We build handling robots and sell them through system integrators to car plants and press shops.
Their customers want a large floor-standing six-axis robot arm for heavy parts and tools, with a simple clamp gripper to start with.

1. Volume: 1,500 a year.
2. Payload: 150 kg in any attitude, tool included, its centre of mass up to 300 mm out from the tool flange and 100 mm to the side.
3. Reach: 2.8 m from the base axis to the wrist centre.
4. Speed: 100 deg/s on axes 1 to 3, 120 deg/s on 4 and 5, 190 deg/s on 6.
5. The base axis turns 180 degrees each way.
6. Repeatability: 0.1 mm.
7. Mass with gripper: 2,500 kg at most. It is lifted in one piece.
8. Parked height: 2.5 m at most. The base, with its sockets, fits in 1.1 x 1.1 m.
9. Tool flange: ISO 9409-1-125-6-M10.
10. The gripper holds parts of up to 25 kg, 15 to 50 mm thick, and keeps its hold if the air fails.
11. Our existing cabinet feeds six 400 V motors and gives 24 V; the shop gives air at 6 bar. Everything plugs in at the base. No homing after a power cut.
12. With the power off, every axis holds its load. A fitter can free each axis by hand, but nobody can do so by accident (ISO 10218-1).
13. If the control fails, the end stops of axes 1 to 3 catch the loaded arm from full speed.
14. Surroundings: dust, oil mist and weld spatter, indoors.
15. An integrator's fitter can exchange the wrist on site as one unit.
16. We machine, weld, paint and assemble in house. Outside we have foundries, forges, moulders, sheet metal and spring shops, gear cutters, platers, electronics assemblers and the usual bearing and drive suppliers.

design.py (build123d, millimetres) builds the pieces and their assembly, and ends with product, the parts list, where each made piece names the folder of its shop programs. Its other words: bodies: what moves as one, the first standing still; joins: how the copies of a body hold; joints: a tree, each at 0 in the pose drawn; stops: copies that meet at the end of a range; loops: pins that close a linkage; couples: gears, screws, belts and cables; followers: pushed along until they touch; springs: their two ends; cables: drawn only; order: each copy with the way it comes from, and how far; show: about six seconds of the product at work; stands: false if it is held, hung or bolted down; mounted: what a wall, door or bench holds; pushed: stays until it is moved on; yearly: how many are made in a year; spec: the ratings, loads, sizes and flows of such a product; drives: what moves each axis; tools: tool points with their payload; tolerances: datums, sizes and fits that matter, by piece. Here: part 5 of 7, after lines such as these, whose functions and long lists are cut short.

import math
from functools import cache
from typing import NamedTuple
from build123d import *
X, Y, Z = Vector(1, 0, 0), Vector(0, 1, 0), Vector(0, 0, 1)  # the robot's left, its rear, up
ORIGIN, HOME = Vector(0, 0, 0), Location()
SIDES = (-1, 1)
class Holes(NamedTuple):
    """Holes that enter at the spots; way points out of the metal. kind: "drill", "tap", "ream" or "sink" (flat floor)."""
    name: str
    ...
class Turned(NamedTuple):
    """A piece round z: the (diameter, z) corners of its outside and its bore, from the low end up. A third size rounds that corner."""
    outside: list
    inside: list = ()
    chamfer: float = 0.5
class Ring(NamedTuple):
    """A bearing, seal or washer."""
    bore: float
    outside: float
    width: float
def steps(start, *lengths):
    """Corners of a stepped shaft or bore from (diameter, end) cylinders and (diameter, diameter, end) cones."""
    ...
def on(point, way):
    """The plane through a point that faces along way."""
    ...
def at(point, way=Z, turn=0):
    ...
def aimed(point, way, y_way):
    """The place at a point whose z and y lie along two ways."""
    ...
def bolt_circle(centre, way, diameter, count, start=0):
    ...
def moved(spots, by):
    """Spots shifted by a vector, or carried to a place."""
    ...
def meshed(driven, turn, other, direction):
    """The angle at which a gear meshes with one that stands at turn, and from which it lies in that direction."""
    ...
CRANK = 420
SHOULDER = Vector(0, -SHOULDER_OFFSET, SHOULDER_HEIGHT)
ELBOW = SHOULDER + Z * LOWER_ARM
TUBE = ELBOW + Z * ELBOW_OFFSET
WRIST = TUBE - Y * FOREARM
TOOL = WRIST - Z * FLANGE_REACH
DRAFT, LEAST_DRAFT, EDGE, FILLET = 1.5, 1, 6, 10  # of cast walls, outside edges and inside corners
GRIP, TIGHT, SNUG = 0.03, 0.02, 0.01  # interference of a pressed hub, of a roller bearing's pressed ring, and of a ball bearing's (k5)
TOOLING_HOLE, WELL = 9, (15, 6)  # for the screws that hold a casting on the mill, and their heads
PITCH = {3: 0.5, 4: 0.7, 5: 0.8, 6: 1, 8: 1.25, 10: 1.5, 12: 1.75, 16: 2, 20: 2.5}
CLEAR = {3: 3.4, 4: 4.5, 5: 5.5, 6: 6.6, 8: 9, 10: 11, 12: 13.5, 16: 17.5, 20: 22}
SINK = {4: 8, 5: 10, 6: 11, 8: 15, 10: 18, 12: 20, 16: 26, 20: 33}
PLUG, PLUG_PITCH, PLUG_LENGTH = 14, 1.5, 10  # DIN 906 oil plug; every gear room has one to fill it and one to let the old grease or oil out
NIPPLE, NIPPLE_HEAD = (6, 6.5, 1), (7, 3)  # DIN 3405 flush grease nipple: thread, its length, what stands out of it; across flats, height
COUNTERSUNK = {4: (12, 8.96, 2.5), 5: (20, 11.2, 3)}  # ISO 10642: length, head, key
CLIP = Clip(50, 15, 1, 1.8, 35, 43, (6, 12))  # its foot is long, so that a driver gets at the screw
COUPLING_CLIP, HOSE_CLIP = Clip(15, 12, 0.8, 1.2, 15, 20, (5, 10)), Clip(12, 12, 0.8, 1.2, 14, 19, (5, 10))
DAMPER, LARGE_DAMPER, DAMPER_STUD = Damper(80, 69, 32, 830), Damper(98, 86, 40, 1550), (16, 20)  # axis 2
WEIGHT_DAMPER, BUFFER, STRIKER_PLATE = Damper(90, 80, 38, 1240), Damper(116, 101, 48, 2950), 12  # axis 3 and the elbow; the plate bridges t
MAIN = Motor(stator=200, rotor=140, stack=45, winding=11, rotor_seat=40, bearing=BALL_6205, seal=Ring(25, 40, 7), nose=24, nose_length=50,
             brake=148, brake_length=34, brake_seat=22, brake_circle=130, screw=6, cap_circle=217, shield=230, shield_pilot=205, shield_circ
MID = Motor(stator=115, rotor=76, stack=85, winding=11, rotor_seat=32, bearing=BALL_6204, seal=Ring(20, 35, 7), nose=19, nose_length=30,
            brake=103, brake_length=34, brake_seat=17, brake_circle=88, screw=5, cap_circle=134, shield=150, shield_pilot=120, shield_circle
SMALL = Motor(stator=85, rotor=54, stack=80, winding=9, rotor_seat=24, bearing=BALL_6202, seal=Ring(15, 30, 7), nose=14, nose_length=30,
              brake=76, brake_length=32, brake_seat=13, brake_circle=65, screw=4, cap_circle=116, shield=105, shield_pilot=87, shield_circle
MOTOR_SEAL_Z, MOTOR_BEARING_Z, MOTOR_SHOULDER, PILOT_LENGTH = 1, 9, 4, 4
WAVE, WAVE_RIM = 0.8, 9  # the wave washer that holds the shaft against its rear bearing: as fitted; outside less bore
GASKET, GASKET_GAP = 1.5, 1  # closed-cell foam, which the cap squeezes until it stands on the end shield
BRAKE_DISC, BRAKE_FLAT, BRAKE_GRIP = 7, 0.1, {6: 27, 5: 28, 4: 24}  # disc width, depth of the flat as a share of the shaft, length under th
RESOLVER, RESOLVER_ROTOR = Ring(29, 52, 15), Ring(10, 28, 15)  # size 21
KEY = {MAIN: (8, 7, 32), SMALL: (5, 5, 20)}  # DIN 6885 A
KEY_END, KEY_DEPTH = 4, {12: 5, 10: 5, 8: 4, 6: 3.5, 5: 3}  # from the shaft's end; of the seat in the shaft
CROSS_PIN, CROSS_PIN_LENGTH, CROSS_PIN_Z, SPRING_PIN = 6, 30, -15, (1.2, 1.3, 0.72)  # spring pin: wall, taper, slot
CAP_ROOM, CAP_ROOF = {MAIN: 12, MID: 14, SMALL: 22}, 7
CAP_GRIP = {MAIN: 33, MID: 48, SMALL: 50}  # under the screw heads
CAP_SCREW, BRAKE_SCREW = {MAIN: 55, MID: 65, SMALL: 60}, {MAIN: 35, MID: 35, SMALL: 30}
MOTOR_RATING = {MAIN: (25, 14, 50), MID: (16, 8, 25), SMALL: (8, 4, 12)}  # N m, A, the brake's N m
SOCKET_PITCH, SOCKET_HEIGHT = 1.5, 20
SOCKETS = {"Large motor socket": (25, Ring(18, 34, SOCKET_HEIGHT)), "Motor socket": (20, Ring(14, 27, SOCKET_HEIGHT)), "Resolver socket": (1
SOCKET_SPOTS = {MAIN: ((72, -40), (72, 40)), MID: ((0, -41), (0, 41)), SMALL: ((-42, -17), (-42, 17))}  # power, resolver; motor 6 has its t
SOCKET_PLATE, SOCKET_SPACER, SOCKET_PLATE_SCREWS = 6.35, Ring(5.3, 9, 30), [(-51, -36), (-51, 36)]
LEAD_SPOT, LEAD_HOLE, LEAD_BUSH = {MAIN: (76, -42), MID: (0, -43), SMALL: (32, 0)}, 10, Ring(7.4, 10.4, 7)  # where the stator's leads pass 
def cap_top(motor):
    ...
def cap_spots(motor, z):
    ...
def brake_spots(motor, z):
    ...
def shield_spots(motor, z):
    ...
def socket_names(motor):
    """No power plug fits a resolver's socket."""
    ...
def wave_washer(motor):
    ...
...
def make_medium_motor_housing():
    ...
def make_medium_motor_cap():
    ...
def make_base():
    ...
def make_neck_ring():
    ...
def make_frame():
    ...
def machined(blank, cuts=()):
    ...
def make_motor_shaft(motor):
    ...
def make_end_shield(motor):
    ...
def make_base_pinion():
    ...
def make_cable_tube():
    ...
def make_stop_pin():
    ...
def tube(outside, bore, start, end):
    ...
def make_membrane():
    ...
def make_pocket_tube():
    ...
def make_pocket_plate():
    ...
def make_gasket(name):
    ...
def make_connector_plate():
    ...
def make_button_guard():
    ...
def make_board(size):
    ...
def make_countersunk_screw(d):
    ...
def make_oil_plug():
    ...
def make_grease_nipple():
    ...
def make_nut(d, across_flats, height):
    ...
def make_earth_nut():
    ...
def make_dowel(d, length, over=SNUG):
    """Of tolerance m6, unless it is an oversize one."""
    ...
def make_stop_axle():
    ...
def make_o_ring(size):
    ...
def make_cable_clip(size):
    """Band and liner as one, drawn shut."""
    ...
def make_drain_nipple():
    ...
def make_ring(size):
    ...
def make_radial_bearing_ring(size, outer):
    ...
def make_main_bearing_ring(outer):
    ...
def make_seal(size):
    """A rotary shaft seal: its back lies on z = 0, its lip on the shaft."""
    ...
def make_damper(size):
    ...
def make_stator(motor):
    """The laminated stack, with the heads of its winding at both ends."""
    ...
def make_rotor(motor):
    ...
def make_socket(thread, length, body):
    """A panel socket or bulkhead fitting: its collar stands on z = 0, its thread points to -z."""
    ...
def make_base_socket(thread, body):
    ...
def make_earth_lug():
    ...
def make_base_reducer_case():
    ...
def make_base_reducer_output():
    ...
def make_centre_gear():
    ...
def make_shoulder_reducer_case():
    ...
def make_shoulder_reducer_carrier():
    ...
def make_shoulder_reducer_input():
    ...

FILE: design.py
@cache
def make_valve_box():
    width, length, height = VALVE_BOX
    with BuildPart() as box:
        add(prism(rounded(width, length, EDGE), Plane.XY, 0, height))
        fillet(box.edges().group_by(Axis.Z)[-1], 4)
        for end, ports in VALVE_PORTS.items():
            for x in ports:
                add(prism(disc(VALVE_PORT[0]), on(Vector(x, end * length / 2, VALVE_PORT[2]), Y * end), -1, VALVE_PORT[1]))
        machine([Holes("screw holes", [Vector(0, y, height) for y in VALVE_SCREWS], Z, CLEAR[8], height + 1),
                 Holes("screw heads", [Vector(0, y, height) for y in VALVE_SCREWS], Z, SINK[8], 9, "sink")])
    return box.part


@cache
def make_air_cylinder():
    """It hangs from z = 0 by its rear thread."""
    stud, length = CYLINDER_STUD
    bore = [*steps(-CYLINDER_LENGTH, (CYLINDER_ROD + 0.1, PISTON_Z[0] - STROKE), (CYLINDER_BORE, PISTON_Z[1])), (0, PISTON_Z[1]), (0, length)]
    return machined(Turned(steps(-CYLINDER_LENGTH, (CYLINDER, 30 - CYLINDER_LENGTH), (CYLINDER - 4, -24), (CYLINDER, 0), (stud, length)), bore, 0.8), AIR_THREADS)


@cache
def make_piston_rod():
    shoulder = CARRIAGE_TOP - CYLINDERS[0].Z
    return turned(Turned(steps(shoulder - ROD_THREAD_LENGTH, (ROD_THREAD, shoulder), (CYLINDER_ROD, PISTON_Z[0]), (CYLINDER_BORE - 0.1, PISTON_Z[1])), chamfer=0.4))


@cache
def make_standoff():
    return tube(STANDOFF_D, 3, 0, STANDOFF)


@cache
def make_release_button():
    width, length, height = BUTTON
    with BuildPart() as button:
        add(prism(rounded(width, length, 0.5), Plane.XY, 0, height))
        add(turned(Turned(steps(height, *BUTTON_STEM))))
    return button.part


# ============================================================ bill of materials: what each piece is, and on which body each copy stands

IRON, CAST_STEEL, ALLOY, PLATE_ALLOY = "ductile iron", "cast steel", "aluminium A356", "aluminium 6061-T6"
MILD, WELDED, TEMPERED, CASE_HARDENED = "steel C45", "mild steel S235", "alloy steel 42CrMo4", "case-hardening steel 16MnCr5"  # the 42CrMo4 bar comes quenched and tempered
STRUCTURAL, PLASTIC, NITRILE, FOAM = "structural steel S355", "acetal (POM)", "rubber NBR", "foam"
ORANGE, WHITE, BRIGHT, DARK = "#e2591f paint", "#e6e8dc paint", "ground steel", "blackened steel"


def seated(spots, way, place=HOME):
    return [place * at(spot, way) for spot in spots]


def left_and_right(point, out=0, facing=1):
    """Two places on an axis along x, each looking outward (or inward); the robot's right comes first."""
    return [at(point + X * side * out, X * side * facing) for side in SIDES]


def within(places, inner):
    return [place * spot for place in places for spot in inner]


def in_holes(cuts, name, place=HOME, sunk=0):
    """The places of what is screwed into the holes of that name."""
    return [place * at(spot - cut.way * sunk, cut.way) for cut in cuts if cut.name == name for spot in cut.spots]


def lifted(*heights):
    return [Pos(0, 0, z) for z in heights]


def onto(body, *places):
    return [(body, place) for place in places]


AT_SHOULDER, AT_ELBOW, AT_TUBE, AT_WRIST, AT_TOOL = (Pos(point) for point in (SHOULDER, ELBOW, TUBE, WRIST, TOOL))
ROLL, PANEL = at(TUBE, Y), at(BOX_CENTRE, X)
COUNTER_TURN = meshed(WHEEL4, 0, PINION4, COUNTER_ANGLE)
MOTOR4_BEARING = math.degrees(math.atan2(COUNTER.Z - MOTOR4.Z, MOTOR4.X - COUNTER.X))
COUNTER_AXIS, BEVEL_AXIS, IDLER_AXIS, TILT_AXIS = at(ELBOW + COUNTER, Y, COUNTER_TURN), at(WRIST + Y * BEVEL_Y, X), at(WRIST + Y * IDLER_Y, X), at(WRIST, X)
REDUCERS, POCKETS = left_and_right(SHOULDER, EAR_FACE), left_and_right(Vector(0, *POCKET_CENTRE), POCKET_FACE)
ROD_PINS = {"crank": at(SHOULDER + Y * CRANK, X), "upper arm": at(ELBOW + Y * CRANK, X)}
BALANCERS = {name: Pos(BALANCER_PIVOT + X * side * BALANCER_X) for name, side in zip(("right", "left"), SIDES)}
WEIGHTS = [Pos(SHOULDER + X * side * (FORK_FACE + WEIGHT_WIDTH / 2)) for side in SIDES]
CASE_PINS = moved(case_rim(HOUSING_REAR - DOWEL_LENGTH / 2, CASE_DOWELS), ELBOW)
BOARD_Z = PLATE_THICKNESS - STANDOFF - BOARD_THICKNESS
SIZE_NAMES = {MAIN: "Large", MID: "Medium", SMALL: "Small"}
MOTORS = {  # axis: size, the body that carries it, its place, the angle at which its pinion meshes
    1: (MAIN, "frame", at(MOTOR1), meshed(CENTRE_GEAR, 0, PINION1, MOTOR1_ANGLE)),
    2: (MAIN, "frame", at(SHOULDER - X * MOTOR_X, -X), 0),
    3: (MAIN, "frame", at(SHOULDER + X * MOTOR_X, X), 0),
    4: (MID, "upper arm", at(ELBOW + MOTOR4 + Y * CASE_FRONT, -Y), -meshed(COUNTER_WHEEL, COUNTER_TURN, MOTOR4_PINION, MOTOR4_BEARING)),
    5: (MID, "forearm", at(WRIST + Y * MOTOR5_Y, Y), 0),
    6: (SMALL, "tilt", at(WRIST + Z * MOTOR6_Z), 0)}


def axes_of(motor):
    return [axis for axis in MOTORS if MOTORS[axis][0] == motor]


def in_motors(axes, *places):
    return [(MOTORS[axis][1], MOTORS[axis][2] * place) for axis in axes for place in places or [HOME]]


def on_rotors(axes, *places):
    return [(f"rotor {axis}", MOTORS[axis][2] * Rot(0, 0, MOTORS[axis][3]) * place) for axis in axes for place in places or [HOME]]


def in_balancers(part, *places):
    return [(f"{name} balancer {part}", balancer * place) for name, balancer in BALANCERS.items() for place in places or [HOME]]


def at_rod_pins(*places):
    return [(body, pin * place) for body, pin in ROD_PINS.items() for place in places or [HOME]]


def thread(d, start, end, pitch=0, male=True):
    return {"male": male, "d": d, "pitch": pitch or PITCH[d], "from": list(Vector(start)), "to": list(Vector(end))}


def tapped(cuts):
    return [thread(cut.d, spot, spot - cut.way * cut.depth, cut.pitch, False) for cut in cuts if isinstance(cut, Holes) and cut.kind == "tap" for spot in cut.spots]


def made(material, finish, copies, cuts=(), threads=()):
    planned = tapped(cuts) + list(threads)
    return {"material": material, "finish": finish, **({"threads": planned} if planned else {})}, copies


def bought(name, grams, copies, material="steel", finish=BRIGHT, **more):
    return {"bought": name, "material": material, "finish": finish, "grams": grams, **more}, copies


def standard(name, copies):
    return {"bought": name}, copies


def weight(size, share=1):
    """Grams of a steel ring of that size, of which a share is metal."""
    return round(share * 7.85e-3 * math.pi / 4 * (size.outside ** 2 - size.bore ** 2) * size.width)


def seal(size, copies):
    return bought(f"rotary shaft seal {size.bore} x {size.outside} x {size.width}, type A, nbr", weight(size, 0.2), copies, NITRILE, "black rubber")


def o_ring(size, copies):
    return standard(f"ORING {size.bore - 2 * size.cord:g}x{size.cord}", [(body, place * Pos(0, 0, size.z)) for body, place in copies])


def bush(size, copies):
    return bought(f"rubber cable bush, bore {size.bore}, {size.width} long", max(1, weight(size, 0.16)), copies, NITRILE, "black rubber")


def shim(size, copies):
    return bought(f"shim ring {round(size.bore)} x {size.outside} x {size.width}, steel, DIN 988", weight(size), copies)


def countersunk(d, copies):
    return standard(f"ISO10642 M{d}x{COUNTERSUNK[d][0]}", copies)


def clip(size, grams, copies):
    return bought(f"hose clamp {size.bundle} with one foot, steel {size.width} x {size.band} with a rubber lining, M{size.screw[0]}", grams, copies, finish="zinc steel")


def clip_screws(size, clips):
    return [(body, place * Pos(size.reach, 0, 2 * size.band)) for body, place in clips]


def damper(size, grams, copies, face=""):
    (stud, length), sizes = DAMPER_STUD, "{} x {}, stroke {}, {} J".format(*size)
    return bought(f"elastomer profile damper {sizes}, one stud M{stud}{face}", grams, copies, "TPE", "black rubber", threads=[thread(stud, ORIGIN, -Z * length)])


def spring_pin(length, copies):
    return bought(f"slotted spring pin ISO 8752 {CROSS_PIN} x {length}, heavy duty, 26.04 kN", round(0.13 * length), copies, "spring steel", DARK)


def air_fitting(kind, grams, *ports):
    """A port is (cylinder, 0 to close the jaws or 1 to open them)."""
    d, pitch, length = AIR_PORT
    return bought(f"all-brass {kind} with an adjustable G1/8 stud, for {AIR_FITTING[3]} mm air tube, 16 bar", grams,
                  onto("flange", *seated([CYLINDERS[cylinder] + AIR_THREADS[1].spots[port] for cylinder, port in ports], Y, AT_TOOL)), "brass", "nickel",
                  threads=[thread(d, ORIGIN, -Z * length, pitch)])


def radial_bearing(name, size, outer, inner, kind="deep groove ball bearing 62{:02}-2RS"):
    code = kind.format(size.bore // 5 if size.bore > 15 else 2)
    entry = lambda copies: bought(f"{code}, {size.bore} x {size.outside} x {size.width}", weight(size, 0.33), copies, "bearing steel 100Cr6")
    return {f"{name} outer ring": entry(outer), f"{name} inner ring": entry(inner)}


def taper_bearing(name, code, size, cups, cones):
    entry = lambda share, copies: bought(f"tapered roller bearing {code}, bore {size.bore}, outside {size.outside}, width {size.width}", weight(size, share), copies, "bearing steel 100Cr6")
    return {f"{name} cup": entry(0.24, cups), f"{name} cone": entry(0.47, cones)}


def key(size, copies):
    return bought("feather key, DIN 6885 form A, {} x {} x {}".format(*size), round(7.85e-3 * math.prod(size)), copies, MILD)


def socket(name, grams, d, length, copies, finish="nickel"):
    return bought(name, grams, copies, "brass", finish, threads=[thread(d, ORIGIN, -Z * length, SOCKET_PITCH)])


def nut(name, grams, d, height, copies, pitch=SOCKET_PITCH):
    return bought(name, grams, copies, threads=[thread(d, ORIGIN, Z * height, pitch, False)])

def motor_bill(motor):
    size, axes, (torque, amps, brake) = SIZE_NAMES[motor], axes_of(motor), MOTOR_RATING[motor]
    bearings = lifted(MOTOR_BEARING_Z, motor.rear_bearing)
    kit = f"frameless servo motor {motor.stator} x {motor.stack}, {torque} N m, 400 V {amps} A, with thermistor"
    holding = f"spring-applied brake {brake} N m, 24 V"
    return {
        f"{size} stator": bought(kit, weight(Ring(motor.rotor, motor.stator, motor.stack + motor.winding)), in_motors(axes), "electrical steel and copper", "copper"),
        f"{size} rotor": bought(kit, weight(Ring(motor.rotor_seat, motor.rotor, motor.stack), 0.8), on_rotors(axes), "steel and magnets"),
        f"{size} motor shaft": made(TEMPERED, BRIGHT, on_rotors(axes), motor_shaft_cuts(motor)),
        f"{size} end shield": made(MILD, DARK, in_motors(axes), end_shield_cuts(motor)),
        f"{size} shield screw": countersunk(motor.shield_screw, in_motors(axes, *seated(shield_spots(motor, motor.back - GASKET_GAP - 0.05), Z))),
        **radial_bearing(f"{size} motor bearing", motor.bearing, in_motors(axes, *bearings), on_rotors(axes, *bearings)),
        f"{size} wave washer": bought(f"wave washer for a {motor.bearing.outside} bearing seat, 2.5 free, {WAVE} fitted", max(1, weight(wave_washer(motor), 0.6)),
                                      in_motors(axes, *lifted(MOTOR_BEARING_Z - WAVE)), "spring steel", DARK),
        f"{size} motor seal": seal(motor.seal, in_motors(axes, at(Z * (MOTOR_SEAL_Z + motor.seal.width), -Z))),
        f"{size} brake": bought(holding, weight(Ring(RESOLVER.outside, motor.brake, motor.brake_length), 0.75), in_motors(axes), finish="zinc steel"),
        f"{size} brake hub": bought(holding, weight(Ring(motor.brake_seat, motor.brake_circle, BRAKE_DISC), 0.5), on_rotors(axes), finish=DARK)}


def motor_screws(motor):
    size, axes = SIZE_NAMES[motor], axes_of(motor)
    return {f"{size} brake screw": (motor.screw, BRAKE_SCREW[motor], in_motors(axes, *seated(brake_spots(motor, motor.back + BRAKE_GRIP[motor.screw]), Z))),
            f"{size} cap screw": (motor.screw, CAP_SCREW[motor], in_motors(axes, *seated(cap_spots(motor, motor.back + CAP_GRIP[motor]), Z)))}


def key_place(size, shaft, z):
    return Pos(shaft / 2 - KEY_DEPTH[size[0]], 0, z)


def resolver_place(axis):
    return Pos(0, 0, MOTORS[axis][0].brake_end - RESOLVER.width)


def socket_seat(axis):
    """The motor that carries an axis's two sockets, and their height on it."""
    motor = MOTORS[axis][0]
    return (5, SOCKET_PLATE_Z + SOCKET_PLATE) if motor == SMALL else (axis, cap_top(motor))


def motor_sockets(name, kind, grams):
    seats = [(*socket_seat(axis), spot) for axis, (motor, *_) in MOTORS.items() for own, spot in zip(socket_names(motor), SOCKET_SPOTS[motor]) if own == name]
    return {name: socket(kind, grams, SOCKETS[name][0], CAP_ROOF, [copy for axis, z, spot in seats for copy in in_motors([axis], Pos(*spot, z))])}


SOCKET_PLATE_Z = cap_top(MID) + SOCKET_SPACER.width
GEARHEAD_AXIS = MOTORS[5][2]
MOTOR6_EARTH, RAIL_AT = AT_WRIST * at(TILT_EARTH, Z, 90), AT_TOOL * RAIL_PLACE
CLIPS = [("base", BASE_CLIP), ("frame", FRAME_CLIP), *onto("lower arm", *within([AT_SHOULDER], ARM_CLIPS))]
COUPLING_CLIPS = onto("forearm", *within([AT_WRIST], WRIST_CLIPS))
COUPLINGS = [Pos(Y * COUPLING_OFFSET) * place * Pos(0, 0, COUPLING_CLIP.height) for _, place in COUPLING_CLIPS]
HOSE_CLIPS = [("forearm", AT_TUBE * FOREARM_CLIP), *onto("flange", *within([AT_TOOL], BRACKET_CLIPS))]
GASKET_AXES = dict(zip(GASKETS, ([1], [2, 3], [4, 5], [6])))
SCREWS = {  # ISO 4762, class 12.9: thread, length, copies
    "Clip screw": (*CLIP.screw, clip_screws(CLIP, CLIPS)),
    "Small clip screw": (*HOSE_CLIP.screw, clip_screws(COUPLING_CLIP, COUPLING_CLIPS) + clip_screws(HOSE_CLIP, HOSE_CLIPS)),
    "Inner ring screw": (12, 150, onto("base", *seated(inner_ring_spots(BASE_UNDERSIDE), -Z))),
    "Membrane screw": (16, 30, onto("base", *seated(bolt_circle(Z * CROWN, Z, R1_OUTPUT_CIRCLE, R1_OUTPUT_SCREWS), -Z))),
    "Cable tube screw": (6, 25, onto("base", *seated(CABLE_TUBE_CUTS[0].spots, -Z))),
    "Plate screw": (5, 12, onto("base", *seated([Vector(*spot, PLATE_THICKNESS) for spot in PLATE_SCREWS], Z, PANEL))),
    "Earth stud": (5, 12, onto("base", PANEL * Pos(*EARTH_SPOT, PLATE_THICKNESS))),
    "Guard screw": (4, 10, onto("base", *seated(GUARD_SCREWS, -Z, PANEL))),
    "Motor earth screw": (5, 12, onto("tilt", MOTOR6_EARTH * Pos(0, 0, EARTH_LUG.width))),
    "Board screw": (3, 8, onto("base", *seated(moved(STANDOFF_SPOTS, Z * BOARD_Z), -Z, PANEL))),
    "Outer ring screw": (12, 70, onto("frame", *seated(bolt_circle(Z * MAIN_BEARING_Z, -Z, OUTER_CIRCLE, OUTER_SCREWS), -Z))),
    "Base reducer screw": (12, 40, onto("frame", *seated(bolt_circle(Z * R1_FLANGE_Z[0], -Z, R1_CIRCLE, R1_SCREWS, 15), -Z))),
    "Base motor screw": (10, 35, in_motors([1], *seated(MOTOR1_HOLES, Z))),
    "Pinion screw": (10, 25, on_rotors([1], at(Z * (PINION1_Z[0] - PINION1_WASHER.width), -Z))),
    "Dome screw": (12, 110, in_motors([2, 3], *seated(moved(DOME_HOLES, Z * DOME_WASHER.width), Z))),
    "Pocket screw": (16, 45, onto("frame", *within(POCKETS, seated([Vector(*spot, POCKET_PLATE[2]) for spot in POCKET_SCREWS], Z)))),
    "Carrier screw": (16, 120, [(body, place) for body, reducer in zip(("lower arm", "crank"), REDUCERS) for place in seated(carrier_spots(Z * RV_GRIP, Z), Z, reducer)]),
    "Counterweight screw": (20, 200, onto("crank", *(half * at(Vector(side * (WEIGHT_WIDTH / 2 - WEIGHT_HEAD), *spot), X * side) for side, half in zip(SIDES, WEIGHTS)
                                                     for spot in WEIGHT_SCREWS))),
    "Lock plate screw": (8, 20, at_rod_pins(*seated([Vector(*spot, FORK_FACE + LOCK_PLATE[2]) for spot in LOCK_SCREWS], Z))),
    "Support clamp screw": (6, 20, onto("lower arm", *seated(SUPPORT_CLAMP_HOLES.spots, Z, REDUCERS[1]))),
    "Eye screw": (16, 30, onto("frame", *left_and_right(BALANCER_PIVOT, EYE_END + END_WASHER.width)) + onto("lower arm", *left_and_right(ELBOW, EYE_END + END_WASHER.width))),
    "Elbow cap screw": (8, 25, onto("lower arm", *within(left_and_right(ELBOW), seated(ELBOW_CAP_HOLES.spots, Z)))),
    "Swivel screw": (20, 55, in_balancers("rod", *lifted(SWIVEL_Z + SWIVEL.width))),
    "Medium motor screw": (8, 25, in_motors([4, 5], *seated(MID_HOLES, Z))),
    "Gearhead screw": (6, 25, in_motors([5], *seated(GEARHEAD_HOLES, Z))),
    "Socket plate screw": (5, 50, in_motors([5], *(Pos(*spot, SOCKET_PLATE_Z + SOCKET_PLATE) for spot in SOCKET_PLATE_SCREWS))),
    "Gear cover screw": (8, 60, onto("upper arm", *seated(case_rim(COVER_HEAD, CASE_SCREWS), Y, AT_ELBOW))),
    "Lever screw": (6, 16, onto("upper arm", AT_ELBOW * LEVER_PLACE * Pos(LEVER_REACH, 0, LEVER + LEVER_WASHER.width))),
    "Cable cap screw": (6, 50, onto("upper arm", *seated(CABLE_CAP_CUTS[1].spots, Y, AT_ELBOW))),
    "Tube shaft screw": (10, 40, onto("forearm", *seated(TUBE_SHAFT_CUTS[0].spots, Z, ROLL))),
    "Roll wheel screw": (10, 70, onto("forearm", *seated(WHEEL4_CUTS[1].spots, Z, ROLL))),
    "Wrist screw": (12, 45, onto("forearm", *seated(bolt_circle(Y * (FOREARM_END + WRIST_FLANGE_WIDTH), Y, WRIST_CIRCLE, 8, 22.5), Y, AT_TUBE))),
    "Valve box screw": (8, 70, onto("forearm", *seated([Vector(0, VALVE_Y + y, VALVE_PAD + VALVE_BOX[2] - 9) for y in VALVE_SCREWS], Z, AT_TUBE))),
    "Retainer screw": (6, 16, onto("forearm", *seated(RETAINER_SCREWS, Z, at(WRIST + Vector(BEVEL_BEARINGS_X[0], BEVEL_Y, 0), -X)))),
    "Bevel shaft screw": (10, 20, onto("bevel shaft", BEVEL_AXIS * at(Z * (BEVEL_BEARINGS_X[0] - BEVEL_WASHER.width), -Z))),
    "Idler screw": (10, 50, onto("forearm", *seated(IDLER_CLAMP_HOLES.spots, Z, IDLER_AXIS))),
    "Trunnion screw": (10, 55, onto("tilt", *within(left_and_right(WRIST), seated(TRUNNION_HOLES.spots, Z)))),
    "Wrist reducer screw": (6, 25, onto("tilt", *seated(bolt_circle(Z * R6_Z[1], -Z, R6_CIRCLE, 12, 15), -Z, AT_WRIST))),
    "Flange screw": (8, 25, onto("flange", *seated(FLANGE_CUTS[-1].spots, -Z, AT_WRIST))),
    "Bracket screw": (10, 50, onto("flange", *seated(BRACKET_SCREWS, -Z, AT_TOOL))),
    "Shelf screw": (8, 25, onto("flange", *seated(moved(SHELF_SCREWS, -Z * SHELF), -Z, AT_TOOL))),
    "Jaw screw": (8, 25, onto("flange", *seated(moved(JAW_SCREWS, -Z * JAW_CAP), -Z, AT_TOOL))),
    "Rail screw": (5, 20, onto("jaw", *seated(moved(RAIL_SCREWS, Z * (RAIL[1] - RAIL_SINK[1])), Z, RAIL_AT))),
    "Guide block screw": (5, 25, onto("flange", *seated(moved(RAIL_BLOCK_THREADS[0].spots, Z * GUIDE_ARM), Z, RAIL_AT))),
    **motor_screws(MAIN), **motor_screws(MID), **motor_screws(SMALL)}

MAIN_BEARING_NAME = "crossed roller slewing bearing {} x {} x {}, sealed, with mounting and dowel holes".format(*MAIN_BEARING)
SUPPORT_BEARING_NAME = "crossed roller bearing {} x {} x {}, one-piece rings, sealed on both sides, with grease groove".format(*SUPPORT_BEARING)
SPHERICAL_NAME = "spherical plain bearing GEM40, {} x {}, wide inner ring, sealed, with grease groove".format(*ROD_BEARING[:2])
ROD_BEARING_NAME = f"{SPHERICAL_NAME}, reduced clearance C2"
BASE_REDUCER_NAME = f"hollow cycloidal reducer, 3100 N m, {R1_RATIO} to 1, with centre gear"
SHOULDER_REDUCER_NAME = f"cycloidal reducer with main bearings, 4400 N m, {RV_RATIO} to 1"
WRIST_REDUCER_NAME = f"cycloidal reducer with main bearings, 490 N m, {R6_RATIO} to 1"
BEVEL_NAME = "lapped bevel gear pair, module {}, {} and {} teeth".format(BEVEL_MODULE, *BEVEL_TEETH)
GEARHEAD_NAME = f"planetary gearhead, 160 N m, {GEARHEAD_RATIO} to 1, 3 arcmin, output in taper roller bearings"
RAIL_NAME = f"linear ball guide size {RAIL[0]}, rail {RAIL[2]} long with one block, 17.7 kN"
CYLINDER_NAME = f"round air cylinder {CYLINDER_BORE} x {STROKE}, double-acting, 480 N at 6 bar"
BALANCER_EYES = [at(Z * z, X) for z in (0, BALANCER_CLOSED)]
COUNTER_BEARINGS = within([COUNTER_AXIS], lifted(*COUNTER_BEARINGS_Y))
DRAIN_NIPPLES = at(R1_DRAIN, -Z), at(BASE_DRAIN - BASE_DRAIN_WAY * (BASE_WALL + 0.5), -BASE_DRAIN_WAY)
COUNTER_BUSHES = [aimed(ELBOW + COUNTER_BUSH + Y * y, way, THROW) for y, way in ((COUNTER_BEARINGS_Y[0], Y), (COVER_FLOOR, -Y))]
ROLL_BEARINGS = at(TUBE + Y * FRONT_BEARING_Y, -Y), at(TUBE + Y * REAR_BEARING_Y, Y)
OUTBOARD = Pos(0, 0, MOTOR4_JOURNAL - OUTBOARD_BEARING.width)
BEVEL_BEARINGS = within([BEVEL_AXIS], lifted(*BEVEL_BEARINGS_X))
SUPPORT = at(SHOULDER + X * (EAR_FACE - SUPPORT_BEARING.width), X)

BILL = {
    # base and axis 1
    "Base": made(IRON, ORANGE, onto("base", HOME), BASE_CUTS),
    "Neck ring": made(IRON, "#1c1d20 paint", onto("base", HOME)),
    "Ring dowel": bought(f"hardened dowel pin {RING_DOWEL} m6 x {RING_DOWEL_LENGTH}, steel, ISO 8734", 32,
                         onto("base", *seated(moved(ring_dowels(NECK_TOP, Z).spots + ring_dowels(NECK_SEAT, Z, 1).spots, -Z * RING_DOWEL_LENGTH / 2), Z))),
    "Membrane": made(STRUCTURAL, DARK, onto("base", HOME)),
    "Cable tube": made(MILD, DARK, onto("base", HOME)),
    "Cable tube seal": seal(TUBE_SEAL, onto("frame", at(Z * FRAME_DECK, -Z))),
    "Cable tube ring": o_ring(TUBE_RING, onto("base", HOME)),
    "Base reducer ring": o_ring(R1_RING, onto("frame", HOME)),
    "Cable clip": clip(CLIP, 34, CLIPS),
    "Main bearing inner ring": bought(MAIN_BEARING_NAME, 20500, onto("base", *lifted(MAIN_BEARING_Z)), "bearing steel", DARK,
                                      threads=tapped([Holes("screws", inner_ring_spots(0), -Z, 12, MAIN_BEARING.width, "tap")])),
    "Main bearing outer ring": bought(MAIN_BEARING_NAME, 23500, onto("frame", *lifted(MAIN_BEARING_Z)), "bearing steel", ORANGE),
    "Base reducer case": bought(BASE_REDUCER_NAME, 26000, onto("frame", HOME), finish=DARK),
    "Base reducer output": bought(BASE_REDUCER_NAME, 44000, onto("base", HOME), threads=tapped(R1_THREADS)),
    "Centre gear": bought(BASE_REDUCER_NAME, 12000, onto("centre gear", HOME)),
    "Drain nipple": bought(f"push-on hose nipple M{PLUG}x{PLUG_PITCH}, brass, for oil hose {DRAIN_TAIL[0]}", 28, onto("base", *DRAIN_NIPPLES), "brass", "brass",
                           threads=[thread(PLUG, ORIGIN, -Z * PLUG_LENGTH, PLUG_PITCH)]),
    "Base pinion": made(CASE_HARDENED, BRIGHT, on_rotors([1])),
    "Pinion washer": bought("hardened washer DIN 6340 M10, {} x {} x {}".format(*PINION1_WASHER), weight(PINION1_WASHER), on_rotors([1], *lifted(PINION1_Z[0] - PINION1_WASHER.width)), finish=DARK),
    "Connector plate": made(WELDED, ORANGE, onto("base", PANEL)),
    "Button guard": made(PLATE_ALLOY, ORANGE, onto("base", PANEL * Pos(0, 0, PLATE_THICKNESS)), GUARD_CUTS),
    "Power socket": socket("keyed circular power socket, shell 36, 31 poles, 500 V: 17 for 41 A, 14 for 22 A", 520, POWER_THREAD, PANEL_THREAD,
                           onto("base", PANEL * Pos(*POWER_SPOT, PLATE_THICKNESS)), "black plastic"),
    "Power socket nut": nut(f"hex lock nut M{POWER_THREAD}x1.5", 45, POWER_THREAD, POWER_NUT[1], onto("base", PANEL * at(Vector(POWER_SPOT), -Z))),
    "Signal socket": socket("keyed circular signal socket, 12 poles, 60 V 7 A", 140, SIGNAL_THREAD, PANEL_THREAD, onto("base", PANEL * Pos(*SIGNAL_SPOT, PLATE_THICKNESS)), "black plastic"),
    "Signal socket nut": nut(f"hex lock nut M{SIGNAL_THREAD}x1.5", 8, SIGNAL_THREAD, SIGNAL_NUT[1], onto("base", PANEL * at(Vector(SIGNAL_SPOT), -Z))),
    "Air inlet": socket("bulkhead air fitting M16, 10 bar", 40, AIR_INLET, PANEL_THREAD, onto("base", PANEL * Pos(*AIR_SPOT, PLATE_THICKNESS))),
    "Air inlet nut": nut(f"hex lock nut M{AIR_INLET}x1.5", 3, AIR_INLET, AIR_NUT[1], onto("base", PANEL * at(Vector(AIR_SPOT), -Z))),
    "Earth lug": bought("crimp ring terminal M5, 6 mm2, bent up", 3, onto("base", PANEL * at(Vector(EARTH_SPOT), -Z)), "copper", "nickel"),
    "Earth nut": nut("serrated flange nut M5, class 8, zinc plated, DIN 6923", 2, 5, EARTH_NUT[1], onto("base", PANEL * at(Vector(*EARTH_SPOT, -EARTH_LUG.width), -Z)), PITCH[5]),
    "Standoff": standard(f"STANDOFF M3x{STANDOFF}", onto("base", *seated(moved(STANDOFF_SPOTS, Z * PLATE_THICKNESS), -Z, PANEL))),
    "Brake board": made("FR4", "green", onto("base", PANEL * Pos(*BRAKE_BOARD_SPOT, BOARD_Z))),
    "Measurement board": made("FR4", "green", onto("base", PANEL * Pos(*MEASURE_BOARD_SPOT, BOARD_Z))),
    "Release button": bought("snap-action push button 13 x 8 with bushing, silver contacts, 30 V 3 A, for boards", 5, onto("base", *seated(moved(BUTTON_SPOTS, Z * (BOARD_Z + BOARD_THICKNESS)), Z, PANEL)), "PA6", "black plastic"),
    # frame and shoulder
    "Frame": made(IRON, ORANGE, onto("frame", HOME), FRAME_CUTS),
    "Stop pin": made(MILD, "#a8301c paint", onto("stop pin", Pos(STOP_PIVOT))),
    "Stop axle": bought(f"hardened oversize dowel pin {STOP_AXLE + GRIP:g} x {STOP_AXLE_LENGTH}, tapped for a puller", 150, onto("frame", at(Vector(STOP_LUG[0] - 2, 0, STOP_PIVOT.Z), -X))),
    "Damper": damper(DAMPER, 260, onto("frame", *FRONT_DAMPERS)),
    "Counterweight damper": damper(WEIGHT_DAMPER, 360, onto("frame", *WEIGHT_DAMPERS) + onto("lower arm", *within([AT_SHOULDER], ARM_DAMPERS))),
    "Rear damper": damper(LARGE_DAMPER, 440, onto("frame", REAR_DAMPER)),

    "Oil plug": bought("taper screw plug DIN906 M14x1.5, steel, hexagon socket 7", 9,
                       onto("frame", at(FRAME_PLUG)) + onto("base", at(BASE_DRAIN, BASE_DRAIN_WAY)) + in_motors([2, 3], *in_holes(DOME_CUTS, "grease plug", sunk=1))
                       + [(body, *in_holes(RV_THREADS, "grease outlet", reducer)) for body, reducer in zip(("lower arm", "crank"), REDUCERS)]
                       + onto("upper arm", *seated(COVER_PLUGS, Y, AT_ELBOW)) + onto("forearm", *in_holes(WRIST_PLUGS, "grease plug", AT_WRIST, 1))
                       + onto("tilt", *in_holes(TILT_PLUGS, "grease plug", AT_WRIST, 1)), finish=DARK, threads=[thread(PLUG, ORIGIN, -Z * PLUG_LENGTH, PLUG_PITCH)]),
    "Grease nipple": bought("flush grease nipple DIN 3405 A, M6", 2,
                            onto("lower arm", *in_holes(ARM_CUTS, "grease nipple", AT_SHOULDER)) + onto("rod", *in_holes(ROD_CUTS, "grease nipple", Pos(SHOULDER + Y * CRANK)))
                            + in_balancers("rod", *in_holes(ROD_EYE_CUTS, "grease nipple")) + in_balancers("housing", *in_holes(CAN_LUG_CUTS, "grease nipple")),
                            finish="zinc steel", threads=[thread(NIPPLE[0], Z * NIPPLE[2], Z * (NIPPLE[2] - NIPPLE[1]))]),
    "Pocket plate": made(WELDED, ORANGE, onto("frame", *POCKETS)),
    "Pocket tube": made(WELDED, ORANGE, onto("frame", *POCKETS)),
    "Shoulder reducer case": bought(SHOULDER_REDUCER_NAME, 21000, onto("frame", *REDUCERS), finish=ORANGE),
    "Shoulder reducer carrier": bought(SHOULDER_REDUCER_NAME, 38000, list(zip(("lower arm", "crank"), REDUCERS)), finish=DARK, threads=tapped(RV_THREADS)),
    "Shoulder reducer input": bought(SHOULDER_REDUCER_NAME, 600, on_rotors([2, 3])),
    "Shoulder reducer ring": o_ring(RV_RING, onto("frame", *REDUCERS)),
    "Dome washer": standard("ISO7089 M12", in_motors([2, 3], *seated(DOME_HOLES, Z))),
    # motors
    "Base motor housing": made(ALLOY, ORANGE, in_motors([1]), MOTOR1_HOUSING_CUTS),
    "Base motor cap": made(ALLOY, ORANGE, in_motors([1]), MOTOR1_CAP_CUTS),
    "Drive dome": made(ALLOY, ORANGE, in_motors([2, 3]), DOME_CUTS),
    "Dome cap": made(ALLOY, ORANGE, in_motors([2, 3]), DOME_CAP_CUTS),
    "Medium motor housing": made(ALLOY, ORANGE, in_motors([4, 5]), MID_HOUSING_CUTS),
    "Medium motor cap": made(ALLOY, ORANGE, in_motors([4, 5]), MID_CAP_CUTS),
    **{name: made(FOAM, "black rubber", in_motors(axes, *lifted(GASKETS[name][0].back - GASKET_GAP))) for name, axes in GASKET_AXES.items()},
    "Base motor ring": o_ring(MOTOR1_RING, in_motors([1])),
    "Medium motor ring": o_ring(MID_RING, in_motors([4, 5])),
    "Lead bush": bush(LEAD_BUSH, [copy for axis, (motor, *_) in MOTORS.items() for copy in in_motors([axis], Pos(*LEAD_SPOT[motor], motor.back - LEAD_BUSH.width))]),
    **motor_bill(MAIN), **motor_bill(MID), **motor_bill(SMALL),
    "Resolver stator": bought("frameless resolver size 21, 7 V 5 kHz", 120, [copy for axis in MOTORS for copy in in_motors([axis], resolver_place(axis))], finish="copper"),
    "Resolver rotor": bought("frameless resolver size 21, 7 V 5 kHz", 50, [copy for axis in MOTORS for copy in on_rotors([axis], resolver_place(axis))]),
    **motor_sockets("Large motor socket", "keyed circular power socket, shell 22, 630 V, 4 poles for 46 A and 2 for the brake", 95),
    **motor_sockets("Motor socket", "keyed circular power socket, size M23, 8 poles, 630 V 30 A", 60),
    **motor_sockets("Resolver socket", "keyed circular signal socket, size M17, 12 poles, 60 V 3 A", 35),
    "Socket plate": made(WELDED, "zinc steel", in_motors([5], *lifted(SOCKET_PLATE_Z)), SOCKET_PLATE_CUTS),
    "Socket spacer": bought("steel spacer sleeve {} x {} x {}".format(*SOCKET_SPACER), weight(SOCKET_SPACER), in_motors([5], *(Pos(*spot, cap_top(MID)) for spot in SOCKET_PLATE_SCREWS)),
                            finish="zinc steel"),
    "Motor earth lug": bought("crimp ring terminal M5, 1.5 mm2, bent up", 2, onto("tilt", MOTOR6_EARTH), "copper", "nickel"),
    "Large key": key(KEY[MAIN], on_rotors([1, 2, 3], key_place(KEY[MAIN], MAIN.nose, key_middle(MAIN)))),
    "Small key": key(KEY[SMALL], on_rotors([6], key_place(KEY[SMALL], SMALL.nose, key_middle(SMALL)))),
    "Cross pin": spring_pin(CROSS_PIN_LENGTH, on_rotors([4, 5], at(Vector(CROSS_PIN_LENGTH / 2, 0, CROSS_PIN_Z), X, 90))),
    # lower arm and parallel link
    "Lower arm": made(IRON, ORANGE, onto("lower arm", AT_SHOULDER), ARM_CUTS),
    "Support bearing outer ring": bought(SUPPORT_BEARING_NAME, 2866, onto("lower arm", SUPPORT), "bearing steel"),
    "Support bearing inner ring": bought(SUPPORT_BEARING_NAME, 2134, onto("crank", SUPPORT), "bearing steel"),
    "Support shim": bought("ground shim ring {} x {} x {}, steel".format(*SUPPORT_SHIM), weight(SUPPORT_SHIM), onto("lower arm", at(SHOULDER + X * SUPPORT_FLOOR, X))),
    "Support clamp ring": made(WELDED, DARK, onto("lower arm", REDUCERS[1])),
    "Elbow buffer": damper(BUFFER, 1280, onto("lower arm", AT_SHOULDER * ELBOW_BUFFER), f", with a steel striker plate {STRIKER_PLATE} thick"),
    "Crank": made(IRON, ORANGE, onto("crank", AT_SHOULDER), CRANK_CUTS),
    "Counterweight": made(CAST_STEEL, ORANGE, onto("crank", *WEIGHTS)),  # steel, as the foundry pours no iron this thick
    "Parallel rod": made(IRON, ORANGE, onto("rod", Pos(SHOULDER + Y * CRANK)), ROD_CUTS),
    "Rod bearing outer ring": bought(ROD_BEARING_NAME, 160, onto("rod", *ROD_PINS.values()), "bearing steel 100Cr6"),
    "Rod bearing inner ring": bought(ROD_BEARING_NAME, 200, at_rod_pins(), "bearing steel 100Cr6"),
    "Rod pin": made(TEMPERED, DARK, at_rod_pins(), ROD_PIN_CUTS),
    "Rod sleeve": made(TEMPERED, DARK, at_rod_pins()),
    "Draw screw": standard("ISO4017 M{}x{}".format(*DRAW_SCREW), at_rod_pins(at(-Z * FORK_FACE, -Z))),
    "Lock plate": made(WELDED, "zinc steel", at_rod_pins(*lifted(FORK_FACE))),
    "Elbow shaft": made(TEMPERED, DARK, onto("upper arm", *left_and_right(ELBOW)), ELBOW_SHAFT_CUTS, [thread(d, Z * start, Z * end, STUB_PITCH) for d, start, end in ELBOW_THREADS]),
    "Elbow seal": seal(ELBOW_SEAL, onto("lower arm", *left_and_right(ELBOW, EAR_INSIDE + 2))),
    **taper_bearing("Elbow bearing", 30212, ELBOW_BEARING, onto("lower arm", *left_and_right(ELBOW, ELBOW_BEARING_X)), onto("upper arm", *left_and_right(ELBOW, ELBOW_BEARING_X))),
    "Elbow nut": nut("shaft nut with locking insert KMK11, M55 x 2", 170, LOCK_NUT.bore, LOCK_NUT.width, onto("upper arm", *left_and_right(ELBOW, LOCK_NUT_X)), STUB_PITCH),
    "Elbow cap": made(TEMPERED, ORANGE, onto("lower arm", *left_and_right(ELBOW)), ELBOW_CAP_CUTS),
    # balancers
    "Balancer pin": made(TEMPERED, DARK, onto("frame", *left_and_right(BALANCER_PIVOT)), BALANCER_PIN_CUTS,
                         [thread(d, Z * start, Z * end, STUB_PITCH) for d, start, end in BALANCER_THREADS]),
    "Balancer tube": made(WELDED, ORANGE, in_balancers("housing")),
    "Balancer foot": made(WELDED, ORANGE, in_balancers("housing")),
    "Balancer head": made(WELDED, ORANGE, in_balancers("housing"), CAN_HEAD_CUTS),
    "Balancer lug": made(WELDED, ORANGE, in_balancers("housing"), CAN_LUG_CUTS),
    "Guide tube": made(WELDED, "steel", in_balancers("housing")),
    "Guide bush": made(PLASTIC, "white plastic", in_balancers("housing")),
    "Guide pin": spring_pin(GUIDE_PIN_LENGTH, in_balancers("housing", at(Vector(GUIDE_PIN_LENGTH / 2, 0, GUIDE_PIN_Z), X))),
    "Guide ring": made(PLASTIC, "black plastic", in_balancers("housing")),
    "Clamp ring": bought(f"internal circlip DIN472 {GUIDE_RING.outside} x {CLAMP_RING.width}", 25, in_balancers("housing", *lifted(GUIDE_RING_Z - CLAMP_RING.width)), "spring steel",
                         DARK, flexible=True),
    **{name: made("spring steel", DARK, in_balancers("housing", *lifted(SPRING_ENDS[0]))) for name in SPRINGS},
    "Pull rod": made(WELDED, "chrome", in_balancers("rod")),
    "Piston": made(WELDED, "steel", in_balancers("rod")),
    "Rod plug": made(WELDED, "chrome", in_balancers("rod")),
    "Swivel bearing": bought("angular contact ball bearing 3304, {} x {} x {}".format(*SWIVEL), 220, in_balancers("rod", *lifted(SWIVEL_Z)), "bearing steel 100Cr6"),
    "Swivel spacer": bought("steel spacer sleeve {} x {} x {}".format(*SWIVEL_SPACER), 22, in_balancers("rod", *lifted(SWIVEL_Z - SWIVEL_SPACER.width))),
    "Balancer eye": made(WELDED, ORANGE, in_balancers("rod"), ROD_EYE_CUTS),
    "Eye bearing outer ring": bought(SPHERICAL_NAME, 160, in_balancers("rod", BALANCER_EYES[0]) + in_balancers("housing", BALANCER_EYES[1]), "bearing steel 100Cr6"),
    "Eye bearing inner ring": bought(SPHERICAL_NAME, 200, [(body, balancer * eye) for body, eye in zip(("frame", "lower arm"), BALANCER_EYES) for balancer in BALANCERS.values()],
                                     "bearing steel 100Cr6"),
    "Eye washer": made(WELDED, ORANGE, onto("frame", *left_and_right(BALANCER_PIVOT, EYE_END)) + onto("lower arm", *left_and_right(ELBOW, EYE_END))),
    # upper arm and axis 4
    "Upper arm housing": made(IRON, ORANGE, onto("upper arm", AT_ELBOW), HOUSING_CUTS),
    "Gear cover": made(ALLOY, ORANGE, onto("upper arm", AT_ELBOW), GEAR_COVER_CUTS),
    "Cable cap": made(ALLOY, ORANGE, onto("upper arm", AT_ELBOW)),
    "Cable bush": bought("split rubber cable bush {} x {}".format(*CABLE_NOTCH), 18, onto("upper arm", AT_ELBOW), NITRILE, "black rubber"),
    "Core plug": bought(f"sealing cap DIN 443, {WELL[0]}", 3, onto("upper arm", *seated(case_rim(HOUSING_REAR, CASE_TOOLING), Y, AT_ELBOW)), finish="zinc steel"),
    "Front seal": seal(FRONT_SEAL, onto("upper arm", at(TUBE + Y * (HOUSING_FRONT + 2), Y))),
    "Rear seal": seal(REAR_SEAL, onto("upper arm", at(TUBE + Y * (REAR_SEAL_Y + REAR_SEAL.width), -Y))),
    **taper_bearing("Front bearing", 32930, FRONT_BEARING, onto("upper arm", ROLL_BEARINGS[0]), onto("forearm", ROLL_BEARINGS[0])),
    **taper_bearing("Rear bearing", 32918, REAR_BEARING, onto("upper arm", ROLL_BEARINGS[1]), onto("forearm", ROLL_BEARINGS[1])),
    "Roll pinion": made(CASE_HARDENED, BRIGHT, on_rotors([4])),
    **radial_bearing("Outboard bearing", OUTBOARD_BEARING, in_motors([4], OUTBOARD), on_rotors([4], OUTBOARD), "deep groove ball bearing 63{:02}"),
    "Countershaft": made(CASE_HARDENED, BRIGHT, onto("countershaft", COUNTER_AXIS)),
    "Counter wheel": made(CASE_HARDENED, BRIGHT, onto("countershaft", COUNTER_AXIS)),
    "Counter key": key(COUNTER_KEY, onto("countershaft", COUNTER_AXIS * key_place(COUNTER_KEY, COUNTER_SEAT, COUNTER_KEY_Y))),
    **radial_bearing("Countershaft bearing", COUNTER_BEARING, onto("upper arm", *COUNTER_BEARINGS), onto("countershaft", *COUNTER_BEARINGS), "cylindrical roller bearing NJ2{:02}"),
    "Countershaft bush": made(MILD, DARK, onto("upper arm", *COUNTER_BUSHES)),
    "Bush ring": o_ring(BUSH_RING, onto("upper arm", COUNTER_BUSHES[1])),
    "Tie bar": made(MILD, DARK, onto("upper arm", aimed(ELBOW + COUNTER_BUSH, Y, THROW))),
    "Setting lever": made(WELDED, "zinc steel", onto("upper arm", AT_ELBOW * LEVER_PLACE)),
    "Lever washer": standard("ISO7089 M6", onto("upper arm", AT_ELBOW * LEVER_PLACE * Pos(LEVER_REACH, 0, LEVER))),
    "Roll shim": shim(ROLL_SHIM, onto("forearm", ROLL * Pos(0, 0, WHEEL4_SEAT - ROLL_SHIM.width))),
    "Roll wheel": made(CASE_HARDENED, BRIGHT, onto("forearm", ROLL)),
    "Tube shaft": made(TEMPERED, DARK, onto("forearm", ROLL), TUBE_SHAFT_CUTS),
    "Forearm": made(IRON, ORANGE, onto("forearm", AT_TUBE), FOREARM_CUTS),
    "Hose bush": bush(HOSE_BUSH, onto("forearm", Pos(TUBE + Vector(0, HOSE_HOLE_Y, FOREARM_RADII[0] - FOREARM_WALL)))),
    "Valve box": bought("5/2 solenoid valve, two coils, with pressure switch, in a housing with push-in ports and silencer, 24 V 3 W, 10 bar", 1200,
                        onto("forearm", Pos(TUBE + Vector(0, VALVE_Y, VALVE_PAD))), "aluminium", "#d5dae0 paint"),
    # wrist
    "Wrist housing": made(IRON, ORANGE, onto("forearm", AT_WRIST), WRIST_CUTS),
    "Wrist cable cover": made(ALLOY, ORANGE, onto("forearm", AT_WRIST), wrist_cover_cuts(-1)),
    "Wrist gear cover": made(ALLOY, ORANGE, onto("forearm", AT_WRIST)),
    "Wrist cover screw": countersunk(5, onto("forearm", *(place for side in SIDES for place in seated(wrist_cover_spots(side, WRIST_FACE + WRIST_COVER - 0.05), X * side, AT_WRIST)))),
    "Gearhead case": bought(GEARHEAD_NAME, 3300, in_motors([5]), finish=DARK, threads=tapped(GEARHEAD_THREADS)),
    "Gearhead ring": o_ring(GEARHEAD_RING, in_motors([5])),
    "Gearhead output": bought(GEARHEAD_NAME, 1900, onto("gearhead", GEARHEAD_AXIS)),
    "Gearhead sun": bought(GEARHEAD_NAME, 100, on_rotors([5])),
    "Bevel pinion": bought(BEVEL_NAME, 560, onto("gearhead", GEARHEAD_AXIS * Pos(0, 0, BEVEL_Y - MOTOR5_Y))),
    "Pinion key": key(BEVEL_SHANK_KEY, onto("gearhead", GEARHEAD_AXIS * key_place(BEVEL_SHANK_KEY, BEVEL_SHANK[0], GEARHEAD_FRONT + BEVEL_SHANK[1] / 2))),
    "Bevel wheel": bought(BEVEL_NAME, 2400, onto("bevel shaft", at(WRIST + Y * BEVEL_Y, -X))),
    "Bevel shaft": made(CASE_HARDENED, BRIGHT, onto("bevel shaft", BEVEL_AXIS), BEVEL_SHAFT_CUTS),
    "Bevel key": key(BEVEL_KEY, onto("bevel shaft", BEVEL_AXIS * key_place(BEVEL_KEY, BEVEL_SEAT, BEVEL_KEY_X))),
    "Bevel shim": shim(SHIM, onto("bevel shaft", BEVEL_AXIS * Pos(0, 0, BEVEL_HUB_X[0] - SHIM.width))),
    "Bevel spacer": made(MILD, DARK, onto("bevel shaft", BEVEL_AXIS)),
    "Bevel washer": bought("large washer ISO7093 M10", 12, onto("bevel shaft", BEVEL_AXIS * Pos(0, 0, BEVEL_BEARINGS_X[0] - BEVEL_WASHER.width)), finish="zinc steel"),
    **radial_bearing("Locating bearing", LOCATING_BEARING, onto("forearm", BEVEL_BEARINGS[0]), onto("bevel shaft", BEVEL_BEARINGS[0]), "deep groove ball bearing 63{:02}-2RS"),
    **radial_bearing("Pinion bearing", PINION_BEARING, onto("forearm", BEVEL_BEARINGS[1]), onto("bevel shaft", BEVEL_BEARINGS[1]), "cylindrical roller bearing NU10{:02}"),
    "Pinion bush": made(MILD, DARK, onto("forearm", at(WRIST + PINION_BUSH, X))),
    "Bearing retainer": made(WELDED, "zinc steel", onto("forearm", at(WRIST + Vector(BEVEL_BEARINGS_X[0], BEVEL_Y, 0), -X))),
    "Idler": made(CASE_HARDENED, BRIGHT, onto("idler", IDLER_AXIS)),
    "Idler bearing": bought("needle roller bearing NK70/35, {} x {} x {}".format(*NEEDLES), 370, onto("idler", IDLER_AXIS * Pos(0, 0, (PINION5_TEETH[0] + IDLER_HEAD_X - NEEDLES.width) / 2)),
                            "bearing steel 100Cr6"),
    "Idler pin": made(CASE_HARDENED, BRIGHT, onto("forearm", IDLER_AXIS)),
    "Idler clamp": made(TEMPERED, DARK, onto("forearm", IDLER_AXIS)),
    "Tilt seal": seal(TILT_SEAL, onto("forearm", *left_and_right(WRIST, FORK_GAP + 2))),
    **taper_bearing("Tilt bearing", 32916, TILT_BEARING, onto("forearm", *left_and_right(WRIST, TILT_BEARING_X)), onto("tilt", *left_and_right(WRIST, TILT_BEARING_X))),
    "Tilt shim": shim(TILT_SHIM, onto("tilt", *left_and_right(WRIST, WRIST_FLOOR))),
    "Tilt gear": made(CASE_HARDENED, BRIGHT, onto("tilt", TILT_AXIS)),
    "Trunnion": made(TEMPERED, BRIGHT, onto("tilt", at(WRIST, -X))),
    "Trunnion bush": bought(f"split rubber cable bush for a {TRUNNION_BORE} hole, bore {TRUNNION_BUSH[0]}, with a rounded mouth", 10,
                            onto("tilt", at(WRIST - X * TRUNNION_HEAD, -X)), NITRILE, "black rubber"),
    "Power coupling": bought("M12 plug and socket, M-coded, 6 poles with earth, 630 V 8 A", 40, onto("forearm", COUPLINGS[0]), "brass", "black plastic"),
    "Resolver coupling": bought("M12 plug and socket, A-coded, 8 poles, screened, 30 V 2 A", 36, onto("forearm", COUPLINGS[1]), "brass", "black plastic"),
    "Coupling clip": clip(COUPLING_CLIP, 9, COUPLING_CLIPS),
    "Hose clip": clip(HOSE_CLIP, 8, HOSE_CLIPS),
    "Hose guide": bought("eye bolt DIN 580 M8", 60, onto("forearm", aimed(WRIST + GUIDE_EYE_SPOT, -X, Y)), finish="zinc steel",
                         threads=[thread(GUIDE_EYE_SHANK[0], ORIGIN, -Z * GUIDE_EYE_SHANK[1])]),
    "Dowel": bought(f"hardened dowel pin {DOWEL} m6 x {DOWEL_LENGTH}, steel, ISO 8734", 15, onto("tilt", *seated(moved(RIM_CUTS[-1].spots, -Z * DOWEL_LENGTH / 2), Z, TILT_AXIS))
                    + onto("flange", AT_TOOL * Pos(0, -FLANGE_CIRCLE / 2, -DOWEL_LENGTH / 2))
                    + onto("upper arm", at(CASE_PINS[0], Y))),

    "Diamond pin": bought(f"hardened diamond locating pin, shank {DOWEL} p6, head {DOWEL} f6, {DOWEL_LENGTH} long, steel", 12,
                          onto("upper arm", aimed(CASE_PINS[1], Y, CASE_PINS[0] - CASE_PINS[1]))),  # its lands stand square to the line of the two pins
    "Tilt housing": made(IRON, ORANGE, onto("tilt", AT_WRIST), TILT_CUTS),
    "Tilt cap": made(ALLOY, ORANGE, in_motors([6])),
    "Wrist reducer case": bought(WRIST_REDUCER_NAME, 2200, onto("tilt", AT_WRIST), finish=DARK),
    "Wrist reducer output": bought(WRIST_REDUCER_NAME, 2500, onto("flange", AT_WRIST), threads=tapped(R6_THREADS)),
    "Wrist reducer input": bought(WRIST_REDUCER_NAME, 200, on_rotors([6])),
    "Wrist reducer ring": o_ring(R6_RING, onto("tilt", AT_WRIST)),
    "Tool flange": made(TEMPERED, "zinc steel", onto("flange", AT_WRIST), FLANGE_CUTS),
    # gripper
    "Gripper bracket": made(ALLOY, WHITE, onto("flange", AT_TOOL), BRACKET_CUTS),
    "Cylinder shelf": made(PLATE_ALLOY, "aluminium", onto("flange", AT_TOOL * Pos(0, 0, SHELF_TOP - SHELF))),
    "Air cylinder": bought(CYLINDER_NAME, 520, onto("flange", *seated(CYLINDERS, Z, AT_TOOL)), "aluminium", "aluminium",
                           threads=[thread(CYLINDER_STUD[0], ORIGIN, Z * CYLINDER_STUD[1], SOCKET_PITCH), *tapped(AIR_THREADS)]),
    "Check valve": air_fitting("pilot-operated check valve, two outlets,", 45, (0, 0)),
    "Air tee": air_fitting("tee", 14, (0, 1), (1, 1)),
    "Air elbow": air_fitting("elbow", 14, (1, 0)),
    "Piston rod": bought(CYLINDER_NAME, 190, onto("jaw", *seated(CYLINDERS, Z, AT_TOOL)), "stainless steel 304", "chrome",
                         threads=[thread(ROD_THREAD, Z * (CARRIAGE_TOP - CYLINDERS[0].Z), Z * (CARRIAGE_TOP - CYLINDERS[0].Z - ROD_THREAD_LENGTH))]),
    "Cylinder nut": nut("thin nut M20 x 1.5", 35, CYLINDER_STUD[0], CYLINDER_NUT[1], onto("flange", *seated(moved(CYLINDERS, Z * SHELF), Z, AT_TOOL))),
    "Carriage top": made(PLATE_ALLOY, WHITE, onto("jaw", AT_TOOL * Pos(0, 0, CARRIAGE_Z[1])), CARRIAGE_TOP_CUTS),
    "Carriage tube": made(PLATE_ALLOY, WHITE, onto("jaw", AT_TOOL)),
    "Carriage sole": made(PLATE_ALLOY, WHITE, onto("jaw", AT_TOOL * Pos(0, 0, CARRIAGE_Z[0] - CARRIAGE_PLATE_THICKNESS))),
    "Jaw pad": made("rubber", "dark grey rubber", onto("jaw", AT_TOOL * Pos(0, 0, CARRIAGE_Z[0] - CARRIAGE_PLATE_THICKNESS - PAD_THICKNESS))),
    "Rail pad": made(PLATE_ALLOY, WHITE, onto("jaw", RAIL_AT * Pos(0, 0, -RAIL_PAD[1])), RAIL_PAD_CUTS),
    "Guide rail": bought(RAIL_NAME, 350, onto("jaw", RAIL_AT), "bearing steel"),
    "Guide block": bought(RAIL_NAME, 300, onto("flange", RAIL_AT), "bearing steel", threads=tapped(RAIL_BLOCK_THREADS)),
    "Guide arm": made(PLATE_ALLOY, "aluminium", onto("flange", RAIL_AT * Pos(0, 0, RAIL_BLOCK_HEIGHTS[1]))),
    "Jaw cap": made(PLATE_ALLOY, "aluminium", onto("flange", AT_TOOL * Pos(0, 0, JAW_TOP))),
    "Jaw post": made(PLATE_ALLOY, "aluminium", onto("flange", AT_TOOL)),
    "Jaw gusset": made(PLATE_ALLOY, "aluminium", onto("flange", at(TOOL + X * GUSSET_X, X))),
    "Jaw plate": made(PLATE_ALLOY, "#4a4c48 paint", onto("flange", AT_TOOL * Pos(0, 0, JAW_BOTTOM - JAW_PLATE))),
    **{name: standard(f"ISO4762 M{d}x{length}", copies) for name, (d, length, copies) in SCREWS.items()}}


def places(name):
    return [place for _, place in BILL[name][1]]


if __name__ == "__main__":
    assembly = Compound(children=[
        *[place * make_base() for place in places("Base")],  # Base
        *[place * make_neck_ring() for place in places("Neck ring")],  # Neck ring
        *[place * make_dowel(RING_DOWEL, RING_DOWEL_LENGTH) for place in places("Ring dowel")],  # Ring dowel
        *[place * make_membrane() for place in places("Membrane")],  # Membrane
        *[place * make_cable_tube() for place in places("Cable tube")],  # Cable tube
        *[place * make_seal(TUBE_SEAL) for place in places("Cable tube seal")],  # Cable tube seal
        *[place * make_o_ring(TUBE_RING) for place in places("Cable tube ring")],  # Cable tube ring
        *[place * make_o_ring(R1_RING) for place in places("Base reducer ring")],  # Base reducer ring
        *[place * make_cable_clip(CLIP) for place in places("Cable clip")],  # Cable clip
        *[place * make_main_bearing_ring(False) for place in places("Main bearing inner ring")],  # Main bearing inner ring
        *[place * make_main_bearing_ring(True) for place in places("Main bearing outer ring")],  # Main bearing outer ring
        *[place * make_base_reducer_case() for place in places("Base reducer case")],  # Base reducer case
        *[place * make_base_reducer_output() for place in places("Base reducer output")],  # Base reducer output
        *[place * make_centre_gear() for place in places("Centre gear")],  # Centre gear
        *[place * make_drain_nipple() for place in places("Drain nipple")],  # Drain nipple
        *[place * make_base_pinion() for place in places("Base pinion")],  # Base pinion
        *[place * make_ring(PINION1_WASHER) for place in places("Pinion washer")],  # Pinion washer
        *[place * make_connector_plate() for place in places("Connector plate")],  # Connector plate
        *[place * make_button_guard() for place in places("Button guard")],  # Button guard
        *[place * make_base_socket(POWER_THREAD, POWER_BODY) for place in places("Power socket")],  # Power socket
        *[place * make_nut(POWER_THREAD, *POWER_NUT) for place in places("Power socket nut")],  # Power socket nut
        *[place * make_base_socket(SIGNAL_THREAD, SIGNAL_BODY) for place in places("Signal socket")],  # Signal socket
        *[place * make_nut(SIGNAL_THREAD, *SIGNAL_NUT) for place in places("Signal socket nut")],  # Signal socket nut
        *[place * make_socket(AIR_INLET, PANEL_THREAD, AIR_BODY) for place in places("Air inlet")],  # Air inlet
        *[place * make_nut(AIR_INLET, *AIR_NUT) for place in places("Air inlet nut")],  # Air inlet nut
        *[place * make_earth_lug() for place in places("Earth lug")],  # Earth lug
        *[place * make_earth_nut() for place in places("Earth nut")],  # Earth nut
        *[place * make_standoff() for place in places("Standoff")],  # Standoff
        *[place * make_board(BRAKE_BOARD) for place in places("Brake board")],  # Brake board
        *[place * make_board(MEASURE_BOARD) for place in places("Measurement board")],  # Measurement board
        *[place * make_release_button() for place in places("Release button")],  # Release button
        *[place * make_frame() for place in places("Frame")],  # Frame
        *[place * make_stop_pin() for place in places("Stop pin")],  # Stop pin
        *[place * make_stop_axle() for place in places("Stop axle")],  # Stop axle
        *[place * make_damper(DAMPER) for place in places("Damper")],  # Damper
        *[place * make_damper(WEIGHT_DAMPER) for place in places("Counterweight damper")],  # Counterweight damper
        *[place * make_damper(LARGE_DAMPER) for place in places("Rear damper")],  # Rear damper
        *[place * make_oil_plug() for place in places("Oil plug")],  # Oil plug
        *[place * make_grease_nipple() for place in places("Grease nipple")],  # Grease nipple
        *[place * make_pocket_plate() for place in places("Pocket plate")],  # Pocket plate
        *[place * make_pocket_tube() for place in places("Pocket tube")],  # Pocket tube
        *[place * make_shoulder_reducer_case() for place in places("Shoulder reducer case")],  # Shoulder reducer case
        *[place * make_shoulder_reducer_carrier() for place in places("Shoulder reducer carrier")],  # Shoulder reducer carrier
        *[place * make_shoulder_reducer_input() for place in places("Shoulder reducer input")],  # Shoulder reducer input
        *[place * make_o_ring(RV_RING) for place in places("Shoulder reducer ring")],  # Shoulder reducer ring
        *[place * make_ring(DOME_WASHER) for place in places("Dome washer")],  # Dome washer
        *[place * make_base_motor_housing() for place in places("Base motor housing")],  # Base motor housing
        *[place * make_base_motor_cap() for place in places("Base motor cap")],  # Base motor cap
        *[place * make_drive_dome() for place in places("Drive dome")],  # Drive dome
        *[place * make_dome_cap() for place in places("Dome cap")],  # Dome cap
        *[place * make_medium_motor_housing() for place in places("Medium motor housing")],  # Medium motor housing
        *[place * make_medium_motor_cap() for place in places("Medium motor cap")],  # Medium motor cap
        *[place * make_gasket("Base motor gasket") for place in places("Base motor gasket")],  # Base motor gasket
        *[place * make_gasket("Dome gasket") for place in places("Dome gasket")],  # Dome gasket
        *[place * make_gasket("Medium motor gasket") for place in places("Medium motor gasket")],  # Medium motor gasket
        *[place * make_gasket("Tilt gasket") for place in places("Tilt gasket")],  # Tilt gasket
        *[place * make_o_ring(MOTOR1_RING) for place in places("Base motor ring")],  # Base motor ring
        *[place * make_o_ring(MID_RING) for place in places("Medium motor ring")],  # Medium motor ring
        *[place * make_ring(LEAD_BUSH) for place in places("Lead bush")],  # Lead bush
        *[place * make_stator(MAIN) for place in places("Large stator")],  # Large stator
        *[place * make_rotor(MAIN) for place in places("Large rotor")],  # Large rotor
        *[place * make_motor_shaft(MAIN) for place in places("Large motor shaft")],  # Large motor shaft
        *[place * make_end_shield(MAIN) for place in places("Large end shield")],  # Large end shield
        *[place * make_countersunk_screw(MAIN.shield_screw) for place in places("Large shield screw")],  # Large shield screw
        *[place * make_radial_bearing_ring(MAIN.bearing, True) for place in places("Large motor bearing outer ring")],  # Large motor bearing outer ring
        *[place * make_radial_bearing_ring(MAIN.bearing, False) for place in places("Large motor bearing inner ring")],  # Large motor bearing inner ring
